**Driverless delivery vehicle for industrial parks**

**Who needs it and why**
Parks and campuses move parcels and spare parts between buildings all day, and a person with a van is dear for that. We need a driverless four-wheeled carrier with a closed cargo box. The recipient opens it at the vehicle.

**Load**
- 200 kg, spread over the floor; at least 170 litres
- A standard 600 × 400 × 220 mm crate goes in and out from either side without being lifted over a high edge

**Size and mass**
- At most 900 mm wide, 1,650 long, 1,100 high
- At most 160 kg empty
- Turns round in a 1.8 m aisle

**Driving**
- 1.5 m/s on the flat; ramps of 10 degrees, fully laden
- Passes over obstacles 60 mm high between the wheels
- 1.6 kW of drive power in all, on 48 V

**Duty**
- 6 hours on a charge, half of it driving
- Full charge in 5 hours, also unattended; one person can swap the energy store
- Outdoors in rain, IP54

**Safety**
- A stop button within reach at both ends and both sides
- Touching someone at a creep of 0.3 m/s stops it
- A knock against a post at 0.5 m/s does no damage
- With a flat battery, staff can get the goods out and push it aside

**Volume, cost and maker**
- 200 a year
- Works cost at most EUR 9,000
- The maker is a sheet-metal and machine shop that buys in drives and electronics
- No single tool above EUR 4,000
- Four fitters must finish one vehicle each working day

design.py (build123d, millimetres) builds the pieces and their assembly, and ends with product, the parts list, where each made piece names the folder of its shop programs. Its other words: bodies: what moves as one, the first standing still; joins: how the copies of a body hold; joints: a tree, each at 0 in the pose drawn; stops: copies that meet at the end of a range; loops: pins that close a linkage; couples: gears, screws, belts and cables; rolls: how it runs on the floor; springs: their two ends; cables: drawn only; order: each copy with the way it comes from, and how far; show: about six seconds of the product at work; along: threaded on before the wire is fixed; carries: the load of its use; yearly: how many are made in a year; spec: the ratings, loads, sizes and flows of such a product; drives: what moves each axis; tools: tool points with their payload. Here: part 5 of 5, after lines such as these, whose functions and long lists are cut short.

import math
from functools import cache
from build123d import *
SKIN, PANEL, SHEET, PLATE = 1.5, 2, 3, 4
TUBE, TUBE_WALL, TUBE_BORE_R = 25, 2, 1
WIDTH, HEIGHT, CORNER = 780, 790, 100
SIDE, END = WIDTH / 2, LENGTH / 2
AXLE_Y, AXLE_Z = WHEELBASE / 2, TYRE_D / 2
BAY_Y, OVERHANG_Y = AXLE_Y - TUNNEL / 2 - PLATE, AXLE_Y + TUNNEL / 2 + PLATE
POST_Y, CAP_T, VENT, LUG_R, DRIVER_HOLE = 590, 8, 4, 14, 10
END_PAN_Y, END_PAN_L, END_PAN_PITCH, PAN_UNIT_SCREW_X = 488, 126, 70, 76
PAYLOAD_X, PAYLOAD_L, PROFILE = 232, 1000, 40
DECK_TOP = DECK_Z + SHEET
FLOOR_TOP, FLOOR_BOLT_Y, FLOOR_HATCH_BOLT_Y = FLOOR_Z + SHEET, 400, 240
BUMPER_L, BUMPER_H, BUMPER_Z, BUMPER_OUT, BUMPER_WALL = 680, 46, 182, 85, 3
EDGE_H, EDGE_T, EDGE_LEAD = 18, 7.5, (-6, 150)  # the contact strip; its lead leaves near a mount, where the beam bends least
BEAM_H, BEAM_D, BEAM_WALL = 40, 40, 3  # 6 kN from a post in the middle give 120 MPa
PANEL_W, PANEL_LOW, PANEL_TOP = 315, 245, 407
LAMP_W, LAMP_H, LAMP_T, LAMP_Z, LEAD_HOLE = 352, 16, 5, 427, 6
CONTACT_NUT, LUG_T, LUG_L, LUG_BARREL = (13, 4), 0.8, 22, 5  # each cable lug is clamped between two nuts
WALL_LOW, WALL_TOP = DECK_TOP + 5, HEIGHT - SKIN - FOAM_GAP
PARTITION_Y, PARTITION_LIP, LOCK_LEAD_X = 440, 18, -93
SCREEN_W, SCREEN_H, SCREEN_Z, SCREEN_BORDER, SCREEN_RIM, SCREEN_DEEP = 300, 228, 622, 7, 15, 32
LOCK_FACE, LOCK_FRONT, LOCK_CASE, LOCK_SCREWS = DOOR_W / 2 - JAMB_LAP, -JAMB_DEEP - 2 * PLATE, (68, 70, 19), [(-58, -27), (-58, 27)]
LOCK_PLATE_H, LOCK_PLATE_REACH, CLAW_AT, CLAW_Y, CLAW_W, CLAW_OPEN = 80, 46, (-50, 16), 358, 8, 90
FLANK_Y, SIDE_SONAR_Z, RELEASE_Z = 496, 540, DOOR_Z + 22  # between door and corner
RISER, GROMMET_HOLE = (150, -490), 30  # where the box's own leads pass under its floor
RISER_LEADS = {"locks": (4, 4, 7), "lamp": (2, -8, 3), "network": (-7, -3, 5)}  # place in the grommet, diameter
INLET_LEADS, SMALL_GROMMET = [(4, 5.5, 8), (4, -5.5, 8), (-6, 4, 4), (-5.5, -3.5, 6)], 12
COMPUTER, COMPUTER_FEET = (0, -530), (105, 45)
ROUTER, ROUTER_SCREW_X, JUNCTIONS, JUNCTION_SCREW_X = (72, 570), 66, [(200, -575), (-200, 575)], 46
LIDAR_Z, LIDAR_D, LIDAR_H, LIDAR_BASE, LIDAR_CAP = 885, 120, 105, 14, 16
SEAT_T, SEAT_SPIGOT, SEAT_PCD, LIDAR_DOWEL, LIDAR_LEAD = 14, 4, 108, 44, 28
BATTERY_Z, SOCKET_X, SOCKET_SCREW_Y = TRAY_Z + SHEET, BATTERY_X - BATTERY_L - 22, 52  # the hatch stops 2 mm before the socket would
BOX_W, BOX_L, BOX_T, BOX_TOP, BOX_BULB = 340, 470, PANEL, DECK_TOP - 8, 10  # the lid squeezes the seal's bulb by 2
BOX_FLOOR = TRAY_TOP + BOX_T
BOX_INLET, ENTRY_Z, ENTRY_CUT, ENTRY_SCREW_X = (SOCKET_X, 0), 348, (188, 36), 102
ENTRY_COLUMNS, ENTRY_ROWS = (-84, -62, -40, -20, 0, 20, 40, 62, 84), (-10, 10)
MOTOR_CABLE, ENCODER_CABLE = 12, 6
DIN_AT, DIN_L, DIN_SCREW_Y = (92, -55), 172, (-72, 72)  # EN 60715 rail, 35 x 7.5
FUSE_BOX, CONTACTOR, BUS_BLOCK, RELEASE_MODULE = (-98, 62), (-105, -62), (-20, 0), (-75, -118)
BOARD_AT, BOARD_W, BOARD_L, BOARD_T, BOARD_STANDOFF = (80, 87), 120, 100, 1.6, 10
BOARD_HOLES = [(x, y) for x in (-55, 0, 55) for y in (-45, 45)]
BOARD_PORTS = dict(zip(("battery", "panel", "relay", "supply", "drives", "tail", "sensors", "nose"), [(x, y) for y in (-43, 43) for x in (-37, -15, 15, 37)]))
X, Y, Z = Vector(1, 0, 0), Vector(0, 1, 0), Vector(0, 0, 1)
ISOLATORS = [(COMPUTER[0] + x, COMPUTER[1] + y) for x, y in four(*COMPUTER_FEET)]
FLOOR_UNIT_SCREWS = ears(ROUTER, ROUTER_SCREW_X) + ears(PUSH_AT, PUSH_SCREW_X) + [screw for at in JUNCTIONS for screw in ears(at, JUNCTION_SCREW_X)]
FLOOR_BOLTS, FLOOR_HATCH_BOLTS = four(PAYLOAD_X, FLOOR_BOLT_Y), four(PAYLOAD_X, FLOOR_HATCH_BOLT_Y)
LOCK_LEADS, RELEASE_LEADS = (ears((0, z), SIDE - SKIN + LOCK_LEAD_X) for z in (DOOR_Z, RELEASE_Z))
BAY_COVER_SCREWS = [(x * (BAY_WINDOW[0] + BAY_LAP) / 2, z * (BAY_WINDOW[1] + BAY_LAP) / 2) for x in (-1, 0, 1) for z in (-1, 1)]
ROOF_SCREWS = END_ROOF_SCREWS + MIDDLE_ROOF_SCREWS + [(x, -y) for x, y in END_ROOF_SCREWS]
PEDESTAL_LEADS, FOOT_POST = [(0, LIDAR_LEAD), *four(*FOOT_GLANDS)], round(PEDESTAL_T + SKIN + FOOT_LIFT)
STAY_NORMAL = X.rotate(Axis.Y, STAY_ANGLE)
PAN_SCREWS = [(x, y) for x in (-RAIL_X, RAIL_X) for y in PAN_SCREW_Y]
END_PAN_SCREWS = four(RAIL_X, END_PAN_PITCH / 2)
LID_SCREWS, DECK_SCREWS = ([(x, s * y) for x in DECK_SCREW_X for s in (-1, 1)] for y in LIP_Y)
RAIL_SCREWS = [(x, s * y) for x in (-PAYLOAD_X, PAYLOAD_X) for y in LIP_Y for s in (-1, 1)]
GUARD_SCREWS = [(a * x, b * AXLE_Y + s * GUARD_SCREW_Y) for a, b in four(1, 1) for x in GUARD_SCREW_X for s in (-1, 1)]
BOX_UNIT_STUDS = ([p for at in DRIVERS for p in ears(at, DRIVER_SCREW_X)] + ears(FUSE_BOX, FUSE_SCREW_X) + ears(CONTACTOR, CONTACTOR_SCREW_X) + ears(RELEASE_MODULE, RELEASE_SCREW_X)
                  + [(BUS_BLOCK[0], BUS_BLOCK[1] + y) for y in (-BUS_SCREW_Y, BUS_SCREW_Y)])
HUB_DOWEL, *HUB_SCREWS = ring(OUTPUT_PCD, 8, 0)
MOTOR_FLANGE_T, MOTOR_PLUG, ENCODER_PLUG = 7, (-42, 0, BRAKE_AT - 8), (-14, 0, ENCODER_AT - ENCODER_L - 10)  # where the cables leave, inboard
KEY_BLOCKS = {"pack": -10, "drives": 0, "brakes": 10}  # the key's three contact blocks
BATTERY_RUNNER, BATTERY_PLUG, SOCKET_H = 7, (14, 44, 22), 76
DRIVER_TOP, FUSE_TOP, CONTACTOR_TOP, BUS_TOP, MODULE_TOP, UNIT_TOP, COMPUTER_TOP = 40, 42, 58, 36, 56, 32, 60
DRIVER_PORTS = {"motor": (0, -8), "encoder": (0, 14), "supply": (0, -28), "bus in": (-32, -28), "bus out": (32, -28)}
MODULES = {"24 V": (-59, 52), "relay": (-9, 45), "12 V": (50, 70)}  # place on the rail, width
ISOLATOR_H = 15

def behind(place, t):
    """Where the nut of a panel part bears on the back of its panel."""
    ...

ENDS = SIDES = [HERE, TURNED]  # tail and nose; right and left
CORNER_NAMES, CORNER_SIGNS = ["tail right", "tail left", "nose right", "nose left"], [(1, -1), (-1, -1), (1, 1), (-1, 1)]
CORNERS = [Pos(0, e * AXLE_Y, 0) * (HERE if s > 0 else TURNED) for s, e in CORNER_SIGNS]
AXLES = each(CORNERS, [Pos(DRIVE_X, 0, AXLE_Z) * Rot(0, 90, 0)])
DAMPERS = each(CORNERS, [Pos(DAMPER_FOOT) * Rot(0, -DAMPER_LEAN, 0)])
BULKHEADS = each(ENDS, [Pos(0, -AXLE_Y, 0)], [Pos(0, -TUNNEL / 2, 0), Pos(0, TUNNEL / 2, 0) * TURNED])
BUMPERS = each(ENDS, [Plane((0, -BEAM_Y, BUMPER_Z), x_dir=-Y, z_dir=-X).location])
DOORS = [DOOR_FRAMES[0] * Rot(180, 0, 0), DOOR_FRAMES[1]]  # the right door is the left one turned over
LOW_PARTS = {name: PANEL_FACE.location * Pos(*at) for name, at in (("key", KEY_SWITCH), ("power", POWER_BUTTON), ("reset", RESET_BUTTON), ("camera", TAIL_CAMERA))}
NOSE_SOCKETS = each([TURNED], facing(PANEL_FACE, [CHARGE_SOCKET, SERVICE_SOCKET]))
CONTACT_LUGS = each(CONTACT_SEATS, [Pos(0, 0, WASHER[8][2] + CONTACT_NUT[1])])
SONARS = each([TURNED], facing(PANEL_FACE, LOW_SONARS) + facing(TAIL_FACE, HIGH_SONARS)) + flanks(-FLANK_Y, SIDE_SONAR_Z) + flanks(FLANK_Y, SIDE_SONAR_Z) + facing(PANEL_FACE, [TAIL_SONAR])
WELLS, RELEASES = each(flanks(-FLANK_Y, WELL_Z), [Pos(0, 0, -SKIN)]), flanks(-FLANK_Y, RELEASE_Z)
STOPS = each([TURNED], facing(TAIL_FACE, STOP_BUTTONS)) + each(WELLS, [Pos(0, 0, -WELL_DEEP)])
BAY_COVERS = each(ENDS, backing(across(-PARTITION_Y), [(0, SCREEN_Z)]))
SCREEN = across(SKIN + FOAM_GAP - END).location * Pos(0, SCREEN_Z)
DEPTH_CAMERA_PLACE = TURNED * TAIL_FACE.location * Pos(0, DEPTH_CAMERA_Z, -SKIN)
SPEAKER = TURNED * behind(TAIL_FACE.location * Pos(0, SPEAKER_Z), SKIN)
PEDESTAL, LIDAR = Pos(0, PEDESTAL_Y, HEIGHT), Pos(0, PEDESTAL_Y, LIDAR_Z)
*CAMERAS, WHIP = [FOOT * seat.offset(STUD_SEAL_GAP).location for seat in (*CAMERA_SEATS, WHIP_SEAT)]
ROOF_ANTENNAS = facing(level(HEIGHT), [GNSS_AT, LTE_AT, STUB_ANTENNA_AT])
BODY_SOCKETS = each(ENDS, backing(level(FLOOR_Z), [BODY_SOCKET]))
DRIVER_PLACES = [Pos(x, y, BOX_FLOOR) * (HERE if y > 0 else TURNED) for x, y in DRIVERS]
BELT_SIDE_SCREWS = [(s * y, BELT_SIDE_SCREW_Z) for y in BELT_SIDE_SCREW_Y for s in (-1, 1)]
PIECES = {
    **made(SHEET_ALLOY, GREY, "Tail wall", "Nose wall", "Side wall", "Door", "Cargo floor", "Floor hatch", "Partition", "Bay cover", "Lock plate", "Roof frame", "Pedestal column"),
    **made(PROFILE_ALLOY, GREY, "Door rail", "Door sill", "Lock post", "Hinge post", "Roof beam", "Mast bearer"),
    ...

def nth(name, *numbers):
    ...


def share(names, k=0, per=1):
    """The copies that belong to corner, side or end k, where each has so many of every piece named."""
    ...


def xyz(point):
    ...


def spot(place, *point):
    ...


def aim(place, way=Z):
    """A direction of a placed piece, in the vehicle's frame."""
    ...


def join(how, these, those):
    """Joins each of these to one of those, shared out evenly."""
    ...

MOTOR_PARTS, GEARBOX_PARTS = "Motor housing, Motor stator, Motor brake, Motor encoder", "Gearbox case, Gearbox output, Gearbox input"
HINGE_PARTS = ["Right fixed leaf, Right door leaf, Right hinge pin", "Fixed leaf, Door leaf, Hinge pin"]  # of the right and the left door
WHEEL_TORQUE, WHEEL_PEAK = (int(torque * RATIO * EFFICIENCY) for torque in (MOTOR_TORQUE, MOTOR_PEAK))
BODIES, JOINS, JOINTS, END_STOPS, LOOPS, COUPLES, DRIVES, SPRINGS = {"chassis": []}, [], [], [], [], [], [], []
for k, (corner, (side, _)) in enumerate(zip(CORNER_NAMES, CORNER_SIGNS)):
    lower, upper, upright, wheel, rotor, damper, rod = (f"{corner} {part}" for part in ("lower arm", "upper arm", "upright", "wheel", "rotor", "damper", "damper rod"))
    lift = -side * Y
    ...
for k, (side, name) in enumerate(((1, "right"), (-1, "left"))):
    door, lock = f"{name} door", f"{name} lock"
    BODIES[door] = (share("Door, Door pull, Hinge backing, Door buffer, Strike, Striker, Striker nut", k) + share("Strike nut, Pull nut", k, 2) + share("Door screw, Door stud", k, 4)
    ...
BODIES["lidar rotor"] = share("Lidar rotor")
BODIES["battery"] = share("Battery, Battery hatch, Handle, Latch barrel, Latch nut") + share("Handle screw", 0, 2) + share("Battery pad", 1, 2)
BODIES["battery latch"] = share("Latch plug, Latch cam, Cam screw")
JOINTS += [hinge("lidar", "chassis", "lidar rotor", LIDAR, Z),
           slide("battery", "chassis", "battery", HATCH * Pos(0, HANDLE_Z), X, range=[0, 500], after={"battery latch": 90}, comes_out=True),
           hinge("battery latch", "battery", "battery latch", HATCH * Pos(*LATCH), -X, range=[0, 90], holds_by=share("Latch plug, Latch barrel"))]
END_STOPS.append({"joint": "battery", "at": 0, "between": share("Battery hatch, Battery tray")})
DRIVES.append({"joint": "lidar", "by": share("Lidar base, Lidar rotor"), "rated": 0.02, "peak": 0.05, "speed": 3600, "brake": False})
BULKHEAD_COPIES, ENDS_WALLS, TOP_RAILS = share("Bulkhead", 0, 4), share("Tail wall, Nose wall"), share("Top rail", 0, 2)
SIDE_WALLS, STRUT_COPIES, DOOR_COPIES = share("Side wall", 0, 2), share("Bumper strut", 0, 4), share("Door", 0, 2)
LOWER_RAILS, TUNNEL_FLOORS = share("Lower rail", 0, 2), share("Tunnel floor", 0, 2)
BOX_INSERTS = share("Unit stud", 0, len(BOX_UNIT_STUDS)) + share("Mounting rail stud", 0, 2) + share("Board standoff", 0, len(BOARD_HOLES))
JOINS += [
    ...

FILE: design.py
    *join("weld", share("Partition", 0, 2), share("Cargo floor")),
    *join("weld", share("Partition", 0, 2), ENDS_WALLS),
    *[j for name in ("Door rail", "Lock post", "Hinge post") for j in join("weld", share(name, 0, 2), SIDE_WALLS)],
    *join("weld", share("Door sill", 0, 2), share("Cargo floor")),
    *join("weld", share("Roof beam", 0, 2), share("Roof frame")),
    *[[a, b, "weld"] for a in share("Roof beam", 0, 2) for b in share("Door rail", 0, 2)],
    *[[a, b, "weld"] for a in share("Mast bearer", 0, 2) for b in share("Roof frame, Nose wall") + share("Partition", 1)],
    *join("weld", share("Lock plate", 0, 2), share("Lock post", 0, 2)),
    *join("weld", share("Lock plate", 0, 2), share("Partition")),
    # self-clinching fasteners, bushes, studs, dowels and plugs
    *join("press", share("Side wall nut", 0, 8), SIDE_WALLS),
    *join("press", share("End wall nut", 0, 4), [ENDS_WALLS[k] for k in (0, 1, 1, 0)]),
    *join("press", share("Wall stud", 0, 8), ENDS_WALLS),
    *join("press", share("Floor nut", 0, len(ISOLATORS + FLOOR_UNIT_SCREWS)), share("Cargo floor")),
    *join("press", share("Roof standoff", 0, len(ROOF_SCREWS)), share("Roof frame")),
    *join("press", share("Lock plate nut", 0, 4), share("Lock plate", 0, 2)),
    *join("press", share("Bearer nut", 0, 4), share("Mast bearer", 0, 2)),
    *join("press", share("Door stud", 0, 8), DOOR_COPIES),
    *join("press", share("Partition nut", 0, 2 * len(BAY_COVER_SCREWS)), share("Partition", 0, 2)),
    *join("press", share("Foot post", 0, 4), share("Pedestal plate")),
    *join("press", share("Cover post", 0, 4) + share("Roof nut", 0, 2), share("Tail roof")),
    *join("press", share("Dock nut", 0, 2), share("Nose panel")),
    *join("press", share("Pan nut", 0, 4), share("End pan", 0, 2)),
    *join("press", share("Tray nut", 0, 2) + share("Tray stud", 0, 4), share("Battery tray")),
    *join("press", BOX_INSERTS + share("Entry nut", 0, 4), share("Electronics box")),
    *[j for bush in ("Inner bush", "Outer bush") for j in join("press", share(bush, 0, 16), share("Suspension arm", 0, 8))],
    *join("press", share("Wheel stud", 0, 16), share("Wheel hub", 0, 4)),
    *join("press", share("Hub dowel", 0, 4), share("Gearbox output", 0, 4)),
    *join("press", share("Rail dowel", 0, 4), nth("Payload rail", 2, 1)),
    *join("press", share("Lidar dowel, Lidar diamond pin"), share("Lidar seat")),
    *join("press", share("Bumper cap", 0, 4), share("Bumper beam", 0, 2)),
    # adhesive backs and clips
    *join("glue", share("Light strip", 0, 2), share("Belt", 0, 2)),
    *join("glue", share("Door buffer", 0, 2), DOOR_COPIES),
    *[[f"Door seal-{k + 1}", jamb_copy, "glue"] for k in (0, 1) for jamb_copy in share("Door rail, Door sill, Hinge post, Lock post", k)],
    *join("glue", share("Battery pad", 0, 4), share("Battery tray, Battery")),
    *join("glue", share("Screen gasket"), share("Screen case")),
    *join("snap", share("Riser grommet", 0, 2), share("Cargo floor")),
    *join("snap", share("Inlet grommet"), share("Electronics box")),
    *join("snap", share("Push battery"), share("Push cradle")),
    *join("snap", share("Partition grommet", 0, 4), share("Partition", 0, 2)),
    *join("snap", share("Beam grommet", 0, 2), share("Bumper beam", 0, 2)),
    *join("snap", share("Release grommet", 0, 4), share("Partition", 0, 2)),
    *join("snap", share("Brake converter, Safety relay, Logic converter"), share("Mounting rail")),
]


# ---------------------------------------------------------------- order of assembly

def put(copies, way=None, travel=40):
    return {"put": copies, **({"from": xyz(way), "travel": travel} if way is not None else {})}


def lead(copies, *moves):
    return {"put": copies, "path": [xyz(move) for move in moves]}


def opposite(way):
    return Vector(-way.X, -way.Y, way.Z)


def pair(names, way, travel=40, per=1):
    """The tail's or the right side's copies from that way, then those that face the other way."""
    return [put(share(names, k, per), w, travel) for k, w in enumerate((way, opposite(way)))]


def pair_of(name, n, way, travel):
    """The two copies on either side of arm n."""
    return [put(share(name, 2 * n), way, travel), put(share(name, 2 * n + 1), -way, travel)]


def group(name, *steps):
    return {"group": name, "steps": list(steps)}


def corner_steps(k):
    """One wheel's drive, arms and damper."""
    name, out, back, up = CORNER_NAMES[k], aim(AXLES[k]), aim(CORNERS[k], -Y), aim(DAMPERS[k])
    steps = [
        group(f"{name} hub", put(share("Wheel hub", k)), put(share("Wheel stud", k, 4), -out, 50)),
        group(f"{name} drive", put(share("Upright", k)), put(share(GEARBOX_PARTS, k), out), put(share("Gearbox screw", k, 4), -out, 50), put(share("Flange seal", k), -out),
              put(share(f"{MOTOR_PARTS}, Motor rotor", k), -out), put(share("Motor screw", k, 4), -out, 140),
              put(share("Hub dowel", k), out), put([f"@{name} hub"], out), put(share("Hub screw", k, len(HUB_SCREWS)), out)),
        group(f"{name} coil-over", put(share("Damper body, Damper rod, Bump stop", k)), put(share("Coil spring", k), up, 140), put(share("Preload ring", k), up, 50))]
    for n, arm in ((2 * k, "lower"), (2 * k + 1, "upper")):
        steps += [group(f"{name} {arm} arm", put(share("Suspension arm", n)), *pair_of("Outer bush", n, -back, 20), *pair_of("Inner bush", n, back, 20)),
                  put([f"@{name} {arm} arm"], out, 160), *[lead(share("Pivot pin", 2 * n + m), 70 * way, 320 * Z) for m, way in enumerate((back, -back))]]
    return steps + [lead([f"@{name} coil-over"], -5 * up, 150 * out), lead(share("Damper pin", k), 130 * back, 80 * Z),
                    *[lead(share(part, k), -90 * back, 80 * Z) for part in ("Damper pin washer", "Damper pin nut")], put([f"@{name} drive"], out, 280), put(share("Outer pin", k, 2), back, 130),
                    put(share("Outer pin washer", k, 2), -back), put(share("Outer pin nut", k, 2), -back)]


def door_steps(k):
    out = aim(DOORS[k], X)
    return [group(f"door {k + 1}", put(share("Door", k)), put(share("Door stud", k, 4) + share("Door buffer", k), out), put(share("Strike, Hinge backing, Door pull", k), -out),
                  put(share("Strike nut, Pull nut", k, 2), -out), put(share("Striker", k), -Y, 20), put(share("Striker nut", k), Y)),
            put(share("Door seal", k), out), lead(share("Lock case, Lock claw", k), 0.5 * Y, -80 * out, 250 * Z), put(share("Lock screw", k, 2), Y),
            {**put([f"@door {k + 1}"], out, 80), "aside": {f"Lock claw-{k + 1}": xyz(aim(DOORS[k]) * CLAW_AT[1])}},
            *[put(share(HINGE_PARTS[k], n), out) for n in (0, 1)], put(share("Post screw, Door screw", k, 4), out)]


FRAME_STEPS = [
    *[group(f"bulkhead {k + 1}", put(share("Bulkhead", k)), put(share("Pivot boss", k, 4), aim(place, Y), 20)) for k, place in enumerate(BULKHEADS)],
    put(LOWER_RAILS), put(TUNNEL_FLOORS, -Z), put(["@bulkhead 2"], -Y), put(["@bulkhead 4"], Y), put(["@bulkhead 1"], -Y), put(["@bulkhead 3"], Y),
    put(TOP_RAILS, Z), *pair("Side brace", X, per=2), *pair("Strut foot", -Y, per=2), *pair("Bumper strut", -Y, per=2), *pair("Strut cap", -Y, per=2), *pair("End post", -Y, 80, per=2), put(share("Damper lug", 0, 8), -Z, 60), put(share("Tow eye", 0, 4), -Z),
    put(share("Middle stay, End stay", 0, 4), Z), put(share("Stay screw", 0, 8), Z, 140)]

POWER_STEPS = [
    group("battery tray", put(share("Battery tray")), put(share("Tray nut", 0, 2) + share("Tray stud", 0, 4), -Z, 20), put(share("Battery socket, Socket boot"), -X, 110), put(share("Socket screw", 0, 2), Z, 140),
          lead(nth("Battery pad", 1), -5 * Z, 40 * Y, 40 * Z), lead(nth("Battery pad", 2), -5 * Z, -40 * Y, 40 * Z),
          put(share("Battery detent"), -Z), put(nth("Detent nut", 1), Z, 20), put(nth("Detent nut", 2), -Z, 20)),
    lead(["@battery tray"], 4 * Z, 560 * X), put(share("Tray screw", 0, 4), Z, 140),
    group("electronics box", put(share("Electronics box")), put(BOX_INSERTS, -Z), *pair("Entry nut", Y, per=2), put(share("Inlet grommet"), Z, 140),
          put(share("Servo driver", 0, 4) + share("Fuse box, Contactor, Bus block, Release module, Mounting rail"), Z, 140), put(share("Unit nut", 0, len(BOX_UNIT_STUDS)) + share("Mounting rail nut", 0, 2), Z, 140),
          put(share("Brake converter, Safety relay, Logic converter, Controller board"), Z, 140), put(share("Board screw", 0, len(BOARD_HOLES)), Z, 140),
          *pair("Entry plate", -Y), *pair("Entry screw", -Y, per=2), put(share("Box seal"), Z)),
    put(["@electronics box"], Z, 160), put(share("Box nut", 0, 4), Z, 140),
    *[group(f"end pan {k + 1}", put(share("End pan", k)), put(share("Pan nut", k, 2), -Z), put(share(unit), Z), put(share("Resistor screw", k, 2), Z))
      for k, unit in enumerate(("Brake resistor", "Charge relay"))],
    put(share("Belly pan"), -Z, 100), lead(["@end pan 1", "@end pan 2"], -45 * Z, 600 * X), put(share("Pan screw", 0, len(PAN_SCREWS) + 2 * len(END_PAN_SCREWS)), -Z, 80)]

DECK_STEPS = [
    put(share("Deck"), Z, 160), put(share("Deck screw", 0, len(DECK_SCREWS)) + share("Electronics lid"), Z), put(share("Lid screw", 0, len(LID_SCREWS)), Z),
    *[group(f"payload rail {k + 1}", put(share("Payload rail", 1 - k)), *[put([nut], -Y if n % 2 == 0 else Y, PAYLOAD_L) for n, nut in enumerate(share("Lower slot nut", k, 4))],
            *[put([nut], -Y, PAYLOAD_L) for nut in share("Upper slot nut", k, 4)[::-1]], put(share("Rail dowel", k, 2), Z, 50)) for k in (0, 1)],
    put(["@payload rail 1", "@payload rail 2"], Z), put(share("Rail screw", 0, len(RAIL_SCREWS)), -Z),
    *[lead(share("Mudguard", k), -35 * Z, 150 * aim(AXLES[k])) for k in range(4)], put(share("Mudguard screw", 0, len(GUARD_SCREWS)), -Z)]

BOX_STEPS = [
    group("cargo box", put(share("Cargo floor")), put(share("Floor nut", 0, len(ISOLATORS + FLOOR_UNIT_SCREWS)), -Z), put(share("Partition", 0, 2), Z), *pair("Partition nut", -Y, 20, len(BAY_COVER_SCREWS)),
          put(share("Door sill", 0, 2), Z),
          put(ENDS_WALLS[:1], -Y, 220), put(ENDS_WALLS[1:], Y, 220),
          *[group(f"side {k + 1}", put(share("Side wall", k)), put(share("Hinge post, Lock post", k), -out), put(share("Door rail", k), -out), put(share("Lock plate", k), -out),
                  put(share("Lock plate nut", k, 2), -Y, 20), put(share("Side wall nut", k, 4), -out)) for k, out in enumerate((X, -X))],
          put(["@side 1"], X, 100), put(["@side 2"], -X, 100), put(share("Floor hatch"), Z),
          group("roof frame", put(share("Roof frame")), put(share("Roof beam, Mast bearer", 0, 2), -Z), put(share("Roof standoff", 0, len(ROOF_SCREWS)) + share("Bearer nut", 0, 4), -Z)),
          put(["@roof frame"], Z), *pair("End wall nut", -X, per=2), *pair("Wall stud", -Y, per=4),
          *door_steps(0), *door_steps(1),
          group("screen", put(share("Screen case, Glass bed, Screen glass")), put(share("Screen gasket"), -Y)), lead(["@screen"], 60 * Y, 320 * Z), put(share("Stud nut", 0, 4), Y),
          lead(share("Speaker, Depth camera"), -60 * Y, 280 * Z), put(share("Stud nut", 1, 4), -Y), put(nth("Sonar", 3, 4), Y), put(nth("Sonar nut", 3, 4), -Y),
          *[step for k, out in enumerate((X, -X)) for step in (
              put(share("Stop well", k), -out), put(share("Well screw", k, 2), out), put(share("Well nut", k, 2), -out),
              put(nth("Sonar", 5 + k, 7 + k) + share("Release lock", k), out), put(nth("Sonar nut", 5 + k, 7 + k) + share("Release nut", k), -out))],
          *[step for k, place in enumerate(STOPS) for step in (put(share("Stop collar, Stop mushroom", k), aim(place)), put(share("Stop nut", k), -aim(place)), put(share("Stop contacts", k), -aim(place)))],
          put(share("Body socket", 0, 2), -Z), *[lead(copy, 100 * Z, 250 * way, 320 * Z) for copy, way in ((nth("Socket nut", 1), Y), (nth("Socket nut", 2), -Y), (share("Router"), -Y))],
          put(share("Isolator", 0, 4) + share("Terminal block, Riser grommet", 0, 2), Z), *pair("Partition grommet, Release grommet", -Y, 20, 2), put(share("Computer"), Z, 20),
          group("push pack", put(share("Push cradle")), put(share("Push battery"), Z, 80)), lead(["@push pack"], 60 * Z, Vector(-40, -70, 0), 320 * Z),
          put(share("Computer nut", 0, 4) + share("Bay screw", 0, len(FLOOR_UNIT_SCREWS)), Z, 20),
          *[lead(share(name, k, per), 120 * aim(place), 320 * Z) for k, place in enumerate(BAY_COVERS) for name, per in (("Bay cover", 1), ("Bay cover screw", len(BAY_COVER_SCREWS)))]),
    put(["@cargo box"], Z, 60), put(share("Floor washer", 0, len(FLOOR_BOLTS)), Z), put(share("Floor bolt, Floor hatch bolt", 0, len(FLOOR_BOLTS)), Z),
    *[lead(share("Body plug", k), -80 * Z, aim(end, Vector(-40, -200, 0))) for k, end in enumerate(ENDS)]]

ROOF_STEPS = [
    group("tail roof", put(share("Tail roof")), put(share("Cover post", 0, 4) + share("Roof nut", 0, 2), -Z), put(share("GNSS antenna, LTE antenna, Stub antenna"), Z), put(share("Antenna nut", 0, 3), -Z),
          put(share("Antenna cover"), Z), put(share("Cover screw", 0, 4) + share("Blanking screw", 0, 2), Z)),
    group("pedestal foot", put(share("Pedestal foot")), *[step for k, (unit, place) in enumerate(zip([*(share("Camera, Camera eye", n) for n in range(3)), share("Whip antenna")], (*CAMERAS, WHIP)))
                                                           for step in (put(share("Stud seal", k), aim(place), 20), put(unit, aim(place), 20), put(share("Foot nut", k), -aim(place)))]),
    group("lidar", put(share("Lidar seat")), put(share("Lidar dowel, Lidar diamond pin"), Z), put(share("Lidar base, Lidar window, Lidar cap, Lidar rotor"), Z), put(share("Lidar screw"), -Z)),
    group("pedestal plate", put(share("Pedestal plate")), put(share("Foot post", 0, 4), -Z)),
    group("nose roof", put(share("Nose roof")), put(["@pedestal plate"], -Z), put(share("Lidar gland") + share("Roof gland", 0, 4), Z), put(share("Pedestal column"), Z),
          put(["@lidar"], Z), put(share("Pedestal seal", 0, 4), -Z), put(share("Pedestal screw", 0, 4), -Z, 110)),
    put(share("Roof gasket", 0, 2) + share("Middle gasket"), Z), put(["@tail roof", "@nose roof"] + share("Middle roof"), Z), put(share("Roof screw", 0, len(ROOF_SCREWS)) + share("Mast screw", 0, 4), Z),
    put(["@pedestal foot"], Z, LIDAR_Z + LIDAR_H - HEIGHT), put(share("Foot screw", 0, 4), Z)]

TRIM_STEPS = [
    group("pack", put(share("Battery")), put(share("Battery pad", 1, 2), Z)), put(["@pack"], X, 500),
    group("hatch", put(share("Battery hatch")), put(share("Latch barrel, Latch plug"), X), put(share("Latch nut"), -X), put(share("Latch cam"), -X), put(share("Cam screw"), -X)),
    lead(["@hatch"], -12 * Y, 80 * X), put(share("Handle"), X), put(share("Handle screw", 0, 2), X),
    *pair("End skirt", -Y, 120), put(share("Right skirt"), X, 80), put(share("Left skirt"), -X, 80), *pair("Skirt screw", X, per=4), *pair("Lower skirt screw", STAY_NORMAL, per=4),
    *pair("Belt", -Y, END + 10), *pair("Belt screw", X, per=len(BELT_SIDE_SCREWS)), *pair("Belt end screw", -Y, per=2), *pair("Light strip", -Y),
    group("tail panel", put(share("Tail panel")), put(share("Key switch, Reset button, Tail camera") + nth("Sonar", 9), -Y), put(share("Power button, Button lens"), -Y),
          put(share("Switch nut, Reset nut", 0, 2) + nth("Sonar nut", 9), Y), put(share("Key contacts"), Y)),
    group("nose panel", put(share("Nose panel")), put(share("Dock nut", 0, 2), -Y), put(share("Sonar", 0, 2) + share("Dock block, Charge socket, Service socket"), Y), put(share("Dock screw, Dock contact", 0, 2), Y),
          put(share("Contact washer, Sonar nut", 0, 2) + share("Switch nut", 1, 2), -Y), *[put(share(name, 0, 2), -Y) for name in ("Contact seat nut", "Contact lug", "Contact nut")]),
    put(["@tail panel"], -Y, 60), put(["@nose panel"], Y, 60), *pair("Panel screw", -Y, per=4),
    *[group(f"beam {k + 1}", put(share("Bumper beam", k)), put(share("Beam grommet", k), way)) for k, way in enumerate((Y, -Y))], *pair("Bumper mount", -Y, per=2), put(["@beam 1"], -Y), put(["@beam 2"], Y),
    *pair("Bumper bolt", -Y, 60, 2), *pair("Contact strip", -Y), put(share("Bumper rubber", 0, 2), X, BUMPER_L),
    put(nth("Bumper cap", 2, 3), X), put(nth("Bumper cap", 1, 4), -X),
    *[step for k in range(4) for step in (put(share("Rim, Tyre", k), aim(AXLES[k]), 140), put(share("Wheel nut", k, 4), aim(AXLES[k]), 80))]]

ORDER = FRAME_STEPS + [step for k in range(4) for step in corner_steps(k)] + POWER_STEPS + DECK_STEPS + BOX_STEPS + ROOF_STEPS + TRIM_STEPS

# ---------------------------------------------------------------- cables

BEND = 3.4  # bend radius, in cable diameters
RED, DARK, ORANGE, PALE, BLUE, YELLOW = (f"{colour} rubber" for colour in ("red", "black", "orange", "grey", "blue", "yellow"))


def cable(d, finish, *corners, tail=()):
    """A cable on the chassis, in straight runs with rounded corners; tail: its points on a body that moves."""
    points = [Vector(corner) for corner in corners]
    ways = [(b - a).normalized() for a, b in zip(points, points[1:])]
    through = [(points[0], ways[0])]
    for corner, u, v in zip(points[1:], ways, ways[1:]):
        run = BEND * d * math.tan(math.radians(u.get_angle(v)) / 2)
        through += [(corner - u * run, u), (corner + v * run, v)]
    through.append((points[-1], ways[-1]))
    return {"d": d, "finish": finish, "through": [["chassis", xyz(p), xyz(u)] for p, u in through] + [[body, xyz(p), xyz(u)] for body, p, u in tail]}


def at_height(point, z):
    return Vector(point.X, point.Y, z)


def at_y(point, y):
    return Vector(point.X, y, point.Z)


def hop(a, b, z):
    """Up from one terminal, across at height z and down to the next."""
    return a, at_height(a, z), at_height(b, z), b


def on_top(at, height, x=0, y=0, base=BOX_FLOOR):
    """A terminal on top of a unit that stands at that place."""
    return Vector(at[0] + x, at[1] + y, base + height)


def back_of(place, depth, run):
    """The end of a cable that comes square into the back of a panel part."""
    return Vector(spot(place, 0, 0, -depth - run)), Vector(spot(place, 0, 0, -depth))


def driver(k, port):
    return Vector(spot(DRIVER_PLACES[k], *DRIVER_PORTS[port], DRIVER_TOP))


def board(port, x=0):
    return on_top(BOARD_AT, BOARD_STANDOFF + BOARD_T, BOARD_PORTS[port][0] + x, BOARD_PORTS[port][1])


def module(name, side, y=0):
    """A converter's inputs lie on the left shoulder of its rail module, its outputs on the right one."""
    return on_top(DIN_AT, MODULE_TOP - 14, 36 * side, MODULES[name][0] + y)


def bus(x, y):
    return on_top(BUS_BLOCK, BUS_TOP, x, y)


def fuse(x, y=0):
    return on_top(FUSE_BOX, FUSE_TOP, x, y)


def release(x, y):
    return on_top(RELEASE_MODULE, UNIT_TOP, x, y)


def entry(start, end, column, row, to):
    """From a terminal in the electronics box through the tail's (-1) or nose's (1) entry plate, and on to y = to."""
    hole = Vector(ENTRY_COLUMNS[column], end * BOX_L / 2, ENTRY_Z + ENTRY_ROWS[row])
    return start, at_height(start, hole.Z), at_y(hole, end * (BOX_L / 2 - 45)), at_y(hole, end * to)


def to_panel(start, end, column, row, place, depth):
    return *entry(start, end, column, row, END_PAN_Y - 40), *back_of(place, depth, 40)


def to_pan(start, end, column, top):
    way = entry(start, end, column, 0, END_PAN_Y)
    return *way, at_height(way[-1], top)


def to_key(start, column, row, block):
    return to_panel(start, -1, column, row, LOW_PARTS["key"] * Pos(KEY_BLOCKS[block], 0), 47)


def to_bumper(start, k):
    way, hole = entry(start, 2 * k - 1, -k, 0, POST_Y), Vector(spot(BUMPERS[k], BEAM_D - 5, *EDGE_LEAD))
    return *way, at_y(hole, way[-1].Y), hole


def into_plug(way, k, x, y):
    """On from the end of that way, and up into the back of a body plug."""
    back = Vector(spot(BODY_SOCKETS[k], x, y, 44))
    return *way, at_height(back, way[-1].Z), back


def to_plug(start, k, column, row, x, y):
    """The column is counted from the plug's side."""
    return into_plug(entry(start, 2 * k - 1, column if k else -1 - column, row, END_PAN_Y - 40), k, x, y)


def to_motor(k, port, d, finish, plug):
    """From a driver out through the entry plate and the bulkhead, then in a free loop down the tunnel to the sprung motor."""
    start, (side, end), bend = driver(k, port), CORNER_SIGNS[k], BEND * d
    corner, upright = at_height(start, ENTRY_Z + ENTRY_ROWS[port == "motor"]), f"{CORNER_NAMES[k]} upright"
    down = at_y(corner, end * (AXLE_Y if port == "motor" else AXLE_Y - 22))
    socket, out = Vector(spot(AXLES[k], *plug)), side * X
    loop = Vector(side * 36, down.Y, socket.Z + bend + 12)
    return cable(d, finish, start, corner, down, down - (bend + 1) * Z, tail=[("chassis", loop, -Z), (upright, socket - 15 * out, out), (upright, socket, out)])


def junction(k, x, y=0):
    return on_top(JUNCTIONS[k], UNIT_TOP, x, y, FLOOR_TOP)


def computer(x):
    return on_top(COMPUTER, ISOLATOR_H + COMPUTER_TOP, x, -32, FLOOR_TOP)


def router(x, y=0):
    return on_top(ROUTER, UNIT_TOP, x, y, FLOOR_TOP)


def riser(k, name):
    """A lead's place under the grommet in the cargo floor, on its run between deck and floor."""
    return Vector(spot(ENDS[k] * Pos(*RISER), *RISER_LEADS[name][:2], DECK_TOP + PROFILE / 2 - 2))


def harness(k):
    return hop(Vector(spot(BODY_SOCKETS[k], 0, 0, -12)), junction(k, 16 - 32 * k), FLOOR_TOP + 80)


def to_lamp(k):
    hole, down = Vector(0, (2 * k - 1) * (END + SKIN - LAMP_T), LAMP_Z), riser(k, "lamp")
    return *hop(junction(k, 64 * k - 32, 24 * k - 12), down, FLOOR_TOP + 55), Vector(0, hole.Y * 0.9, LAMP_Z), hole


def rise(start, place, depth, run=25):
    """Up from a terminal, then across and square into the back of a part in a wall."""
    last, end = back_of(place, depth, run)
    return start, at_height(start, last.Z), last, end


def through_roof(start, end, z):
    """Up from a terminal, across at height z and on up to the roof."""
    return start, at_height(start, z), at_height(end, z), end


def to_foot(start, k, *way):
    """Up through gland k into the pedestal's foot, and on to the stud of a camera or of the whip."""
    over = Vector(spot(PEDESTAL, *PEDESTAL_LEADS[k], 38))
    return *through_roof(start, over, WALL_TOP - 50 - 8 * k), *way


PAN_TOP = BUMPER_Z - TUBE / 2
BATTERY_POLES = [on_top((SOCKET_X, 0), SOCKET_H, x, y, BATTERY_Z) for x, y, _ in INLET_LEADS]
CONTACTOR_POLES = [on_top(CONTACTOR, CONTACTOR_TOP, x) for x in (-15, 15)]
LOCK_BACKS = [place * Pos(LOCK_LEAD_X, LOCK_FACE, 0) * Rot(90, 0, 0) for place in DOORS]
ALONG_RAIL = [Vector(PAYLOAD_X - PROFILE + 8, y, riser(0, "network").Z) for y in (-OVERHANG_Y, OVERHANG_Y)]  # past the electronics' lid

# Rails: 48 V from the battery (60 A, 130 A peak) through the 80 A fuse and the contactor to the bus block, on 16 mm2;
#        24 V 2.5 A from the brake converter for brakes, contactor coil and safety relay;
#        12 V 12 A from the logic converter for controller, computer, screen, router, lidar, lamps and locks.
#        Waiting with the brakes on takes 80 W and driving laden with the screen dark 210 W, so the 960 Wh last 6 hours of rounds that are half driving.
# Each motor (11 A, 18 A in a laden turn on the spot, 33 A peak) and its brake: a servo driver, by a shielded 4 x 2.5 + 2 x 0.5 mm2; its encoder: that driver, by a shielded cable.
# Drivers: two 4 mm2 cores from a 30 A fuse each in the bus block; CAN, safe torque off, 24 V and the release lines in one chain; one switches the brake resistor.
# Safety relay, first output: contactor coil, and the drivers' safe torque off and brake supply. Second output: the release module's only supply.
#        Four stop buttons (through both body plugs) and the contact strips drop both outputs, and so all brakes, until the reset button is pressed and let go.
#        That button is wired to the relay's monitored reset input and to nothing else.
#        Both door switches, the key's NC contact and the controller's ready contact hold the first output off while they are open; none can undo a stop.
# Key switch: at "run" and "push" a contact, through the controller's board, makes the battery's management board switch the pack's output on.
#        Held at "push", its NC contact takes the drives off, and a second NO contact in the release module's supply lifts the four brakes; let go, they drop.
#        With the pack flat, the push battery's 24 V at the service socket feed the safety relay in the converter's place, so key and stops work as before.
# Body plugs: the tail's carries 12 V, CAN, sonars, lamp, two stop channels and the tail camera on 17 poles; the nose's 12 V, sonars, lamp, two stop channels,
#        both latches and two door channels on 19. A lead under the floor takes latches and door switches on to the tail's terminal block.
# Power button, nine sonars, lamps, door latches with their status contacts, the safety relay's monitor contact and the battery's CAN: the controller.
#        Lamps and sonars have a resettable fuse of their own. With no power a key opens each door by its cable.
# Lidar, roof cameras, speaker and whip: the router; screen, tail camera, satellite and LTE antennas: the computer, which has CAN to the controller.
# Charge socket and dock contacts: dead until the charge relay finds a charger; from there 2 x 1.5 mm2 through a 10 A fuse to the pack's own charge port,
#        which works with the key off: 7 A charge in 3 hours, or in 4 while the vehicle waits switched on. The relay's signal contact tells the controller, which then holds the drives off.
# Other ring terminals, cable ties and the plugs on bought units are left out
CABLES = [
    cable(8, RED, *hop(BATTERY_POLES[0], fuse(-30), 340)),
    cable(8, DARK, *hop(BATTERY_POLES[1], bus(11, -4), 334)),
    cable(8, RED, *hop(fuse(30), CONTACTOR_POLES[0], 352)),
    cable(8, RED, *hop(CONTACTOR_POLES[1], bus(-11, -20), 350)),
    cable(4, PALE, *hop(BATTERY_POLES[2], board("battery"), 374)),
    cable(6, RED, *hop(BATTERY_POLES[3], fuse(-12, -4), 360)),
    *[cable(4.5, colour, *hop(bus(11 * pole, end * (31 + 3 * side)), driver(k, "supply") + 3 * pole * X, 324 + 3 * side + 6 * pole))
      for k, (side, end) in enumerate(CORNER_SIGNS) for pole, colour in ((-1, RED), (1, DARK))],
    *[to_motor(k, "motor", MOTOR_CABLE, ORANGE, MOTOR_PLUG) for k in range(4)],
    *[to_motor(k, "encoder", ENCODER_CABLE, PALE, ENCODER_PLUG) for k in range(4)],
    cable(4, DARK, *hop(bus(11, 22), fuse(0, 8), 322)),
    cable(3, RED, *hop(fuse(12, -5), module("12 V", -1, 12), 364)),
    cable(3, DARK, *hop(bus(11, 12), module("12 V", -1, -12), 316)),
    cable(3, RED, *hop(fuse(0, -5), module("24 V", -1, 10), 368)),
    cable(3, DARK, *hop(bus(11, -18), module("24 V", -1, -10), 316)),
    cable(4, DARK, *hop(module("12 V", 1, 20), board("supply"), 322)),
    cable(4, DARK, *hop(module("24 V", 1), module("relay", 1, -12), 322)),
    cable(4, YELLOW, *hop(module("relay", -1, -16), on_top(CONTACTOR, CONTACTOR_TOP - 10, 0, -18), 342)),
    cable(4, PALE, *hop(module("relay", 1, 14), board("relay"), 332)),
    cable(4, YELLOW, *hop(module("relay", 1, 0), driver(0, "bus in"), 326)),
    cable(5, BLUE, *hop(board("drives"), driver(2, "bus out"), 322)),
    cable(5, BLUE, *hop(driver(2, "bus in"), driver(3, "bus out"), 322)),
    cable(5, BLUE, *hop(driver(3, "bus in"), driver(1, "bus out"), 380)),
    cable(5, BLUE, *hop(driver(1, "bus in"), driver(0, "bus out"), 322)),
    *[cable(5, DARK, *to_plug(module("12 V", 1, 16 * k - 20), k, 0, 1, 4, 2)) for k in (0, 1)],
    *[cable(5, PALE, *to_plug(board(port), k, 0, 0, 0, -4)) for k, port in enumerate(("tail", "nose"))],
    *[cable(4, YELLOW, *to_plug(module("relay", -1, 10 + 6 * k), k, 2, 0, -4, 0)) for k in (0, 1)],
    cable(3, BLUE, *into_plug(back_of(LOW_PARTS["camera"], 22, 60)[::-1], 0, -1, 5)),
    cable(3, RED, *hop(module("relay", -1, -20), release(20, 8), 346)),
    cable(4, YELLOW, *hop(release(8, -8), driver(1, "bus in") + 7 * X, 312)),
    cable(5, RED, *to_panel(module("relay", 1, -18), 1, 5, 1, NOSE_SOCKETS[1], 24)),
    cable(4, PALE, *to_key(board("panel", -4), 2, 1, "pack")),
    cable(3, YELLOW, *to_key(module("relay", -1, -10), 3, 0, "drives")),
    cable(3, RED, *to_key(release(-8, -8), 3, 1, "brakes")),
    cable(3, YELLOW, *to_panel(module("relay", -1), -1, 2, 0, LOW_PARTS["reset"], 20)),
    cable(4, PALE, *to_panel(board("panel", 3), -1, 4, 1, LOW_PARTS["power"], 30)),
    cable(4, PALE, *to_panel(board("sensors"), -1, 6, 1, SONARS[8], 26)),
    cable(6, ORANGE, *to_pan(driver(1, "supply") + 8 * X, -1, 4, PAN_TOP + 24)),
    cable(6, RED, *to_pan(fuse(-12, 4), 1, 4, PAN_TOP + UNIT_TOP)),
    cable(3, PALE, *to_pan(board("sensors", -7), 1, 3, PAN_TOP + UNIT_TOP)),
    cable(6, RED, *rise(Vector(32, END_PAN_Y + 15, PAN_TOP + UNIT_TOP), NOSE_SOCKETS[0], 24)),
    *[cable(3, YELLOW, *to_bumper(module("relay", -1, 10 * k - 5), k)) for k in (0, 1)],
    *[cable(4, PALE, *to_panel(board("sensors", 4 - 8 * k), 1, 6 - 4 * k, 1, SONARS[k], 26)) for k in (0, 1)],
    *[cable(4, colour, *through_roof(Vector(x, END_PAN_Y + 15, PAN_TOP + UNIT_TOP), Vector(spot(lug, 0, LUG_L, (LUG_BARREL + LUG_T) / 2)), PANEL_LOW))
      for colour, x, lug in zip((RED, DARK), (50, -50), CONTACT_LUGS)],
    # in the cargo box
    *[cable(11, DARK, *harness(k)) for k in (0, 1)],
    *[cable(3, DARK, *to_lamp(k)) for k in (0, 1)],
    cable(5, BLUE, *hop(computer(80), riser(0, "network"), FLOOR_TOP + 100), *ALONG_RAIL, *hop(riser(1, "network"), router(-50, -25), FLOOR_TOP + 60)),
    cable(7, YELLOW, *hop(junction(0, -34, 14), riser(0, "locks"), FLOOR_TOP + 70), *[at - 8 * X for at in ALONG_RAIL], *hop(riser(1, "locks"), junction(1, 16, 16), FLOOR_TOP + 70)),
    cable(6, DARK, *hop(junction(0, -16), computer(60), FLOOR_TOP + 115)),
    cable(4, DARK, *rise(junction(0, 0, 10), SCREEN * Pos(110, 0), SCREEN_DEEP)),
    cable(6, DARK, *rise(computer(-10), SCREEN * Pos(-60, 0), SCREEN_DEEP)),
    *[cable(3, DARK, *through_roof(computer(x), Vector(spot(place, 0, 0, -10)), WALL_TOP - 50)) for x, place in zip((20, 40, 30), ROOF_ANTENNAS)],
    cable(4, DARK, *hop(junction(1, 32, -12), router(-50, 20), FLOOR_TOP + 50)),
    cable(6, PALE, *through_roof(router(0, -25), Vector(spot(LIDAR, 0, LIDAR_LEAD, -8)), FLOOR_TOP + 200)),
    cable(5, BLUE, *rise(router(-30, -25), DEPTH_CAMERA_PLACE, 30)),
    cable(3, BLUE, *rise(router(-15, 0), behind(SPEAKER, 0), UNIT_TOP)),
    cable(3, BLUE, *to_foot(router(-20, 20), 2, *back_of(CAMERAS[0], 10, 22))),
    cable(3, BLUE, *to_foot(router(50, 20), 4, *back_of(CAMERAS[1], 10, 22))),
    cable(3, BLUE, *to_foot(router(-35, 20), 1, spot(PEDESTAL, -36, -76, 30), spot(CAMERAS[2], -2, 0, -11.5))),
    cable(3, DARK, *to_foot(router(50, -25), 3, spot(WHIP, 2, 0, -11.5))),
    *[cable(4, PALE, *rise(junction(k, x, y), place, 26, 40)) for (k, x, y), place in zip(((1, 16, -16), (1, -32, -16), (0, 36, 0), (0, -30, -16), (1, 0, -18), (1, -36, 0)), SONARS[2:])],
    *[cable(4, YELLOW, *rise(junction(k, x, 6), place, 47)) for (k, x), place in zip(((1, 38), (1, 24), (0, 30), (0, -8)), STOPS)],
    *[cable(5, DARK, *back_of(lock, 34, SIDE - 34 - x)[::-1], Vector(side * x, -LOCK_FACE, RELEASE_Z)) for lock, side, x in zip(RELEASES, (1, -1), 2 * [RELEASE_LEADS[1][0]])],
    *[cable(4, DARK, *rise(junction(0, x, 16), place, 0, 95)) for x, place in zip((16, -22), LOCK_BACKS)],
]

PAYLOAD = 200  # kg

product = {
    "name": "Autonomous logistics vehicle",
    "yearly": 200,
    "pieces": PIECES,
    "bodies": BODIES,
    "joins": JOINS,
    "joints": JOINTS,
    "stops": END_STOPS,
    "loops": LOOPS,
    "couples": COUPLES,
    "drives": DRIVES,
    "springs": SPRINGS,
    "rolls": {"along": xyz(Y), "wheels": [[f"{corner} wheel", f"Tyre-{k + 1}"] for k, corner in enumerate(CORNER_NAMES)]},
    "tools": [{"on": "Floor hatch-1", "at": [0, 0, FLOOR_TOP + SHEET], "payload_kg": PAYLOAD}],
    "carries": [{"on": ["Cargo floor-1", "Floor hatch-1"], "newtons": 10 * PAYLOAD}],
    "cables": CABLES,
    "order": ORDER,
    "show": [{"move": {"roll": 200, "lidar": 360, "nose right suspension": 12, "nose left suspension": 12}, "seconds": 0.7, "steady": True},
             {"move": {"roll": 400, "lidar": 720, "nose right suspension": 0, "nose left suspension": 0, "tail right suspension": 12, "tail left suspension": 12}, "seconds": 0.7, "steady": True},
             {"move": {"roll": 600, "lidar": 1080, "tail right suspension": 0, "tail left suspension": 0}, "seconds": 0.9},
             {"move": {"right lock": CLAW_OPEN, "left lock": CLAW_OPEN}, "light": True, "seconds": 0.3},
             {"move": {"right door": 100, "left door": 100}, "seconds": 1.2},
             {"move": {"right door": 0, "left door": 0}, "seconds": 1},
             {"move": {"right lock": 0, "left lock": 0}, "seconds": 0.3},
             {"move": {"roll": 0, "lidar": 1800}, "seconds": 1.7}],
    "spec": {"grams": 120000, "volts": 48, "ip": 54, "run_hours": 6,
             "loads": [{"joint": "tail right wheel", "newton_metres": WHEEL_PEAK}]},
}
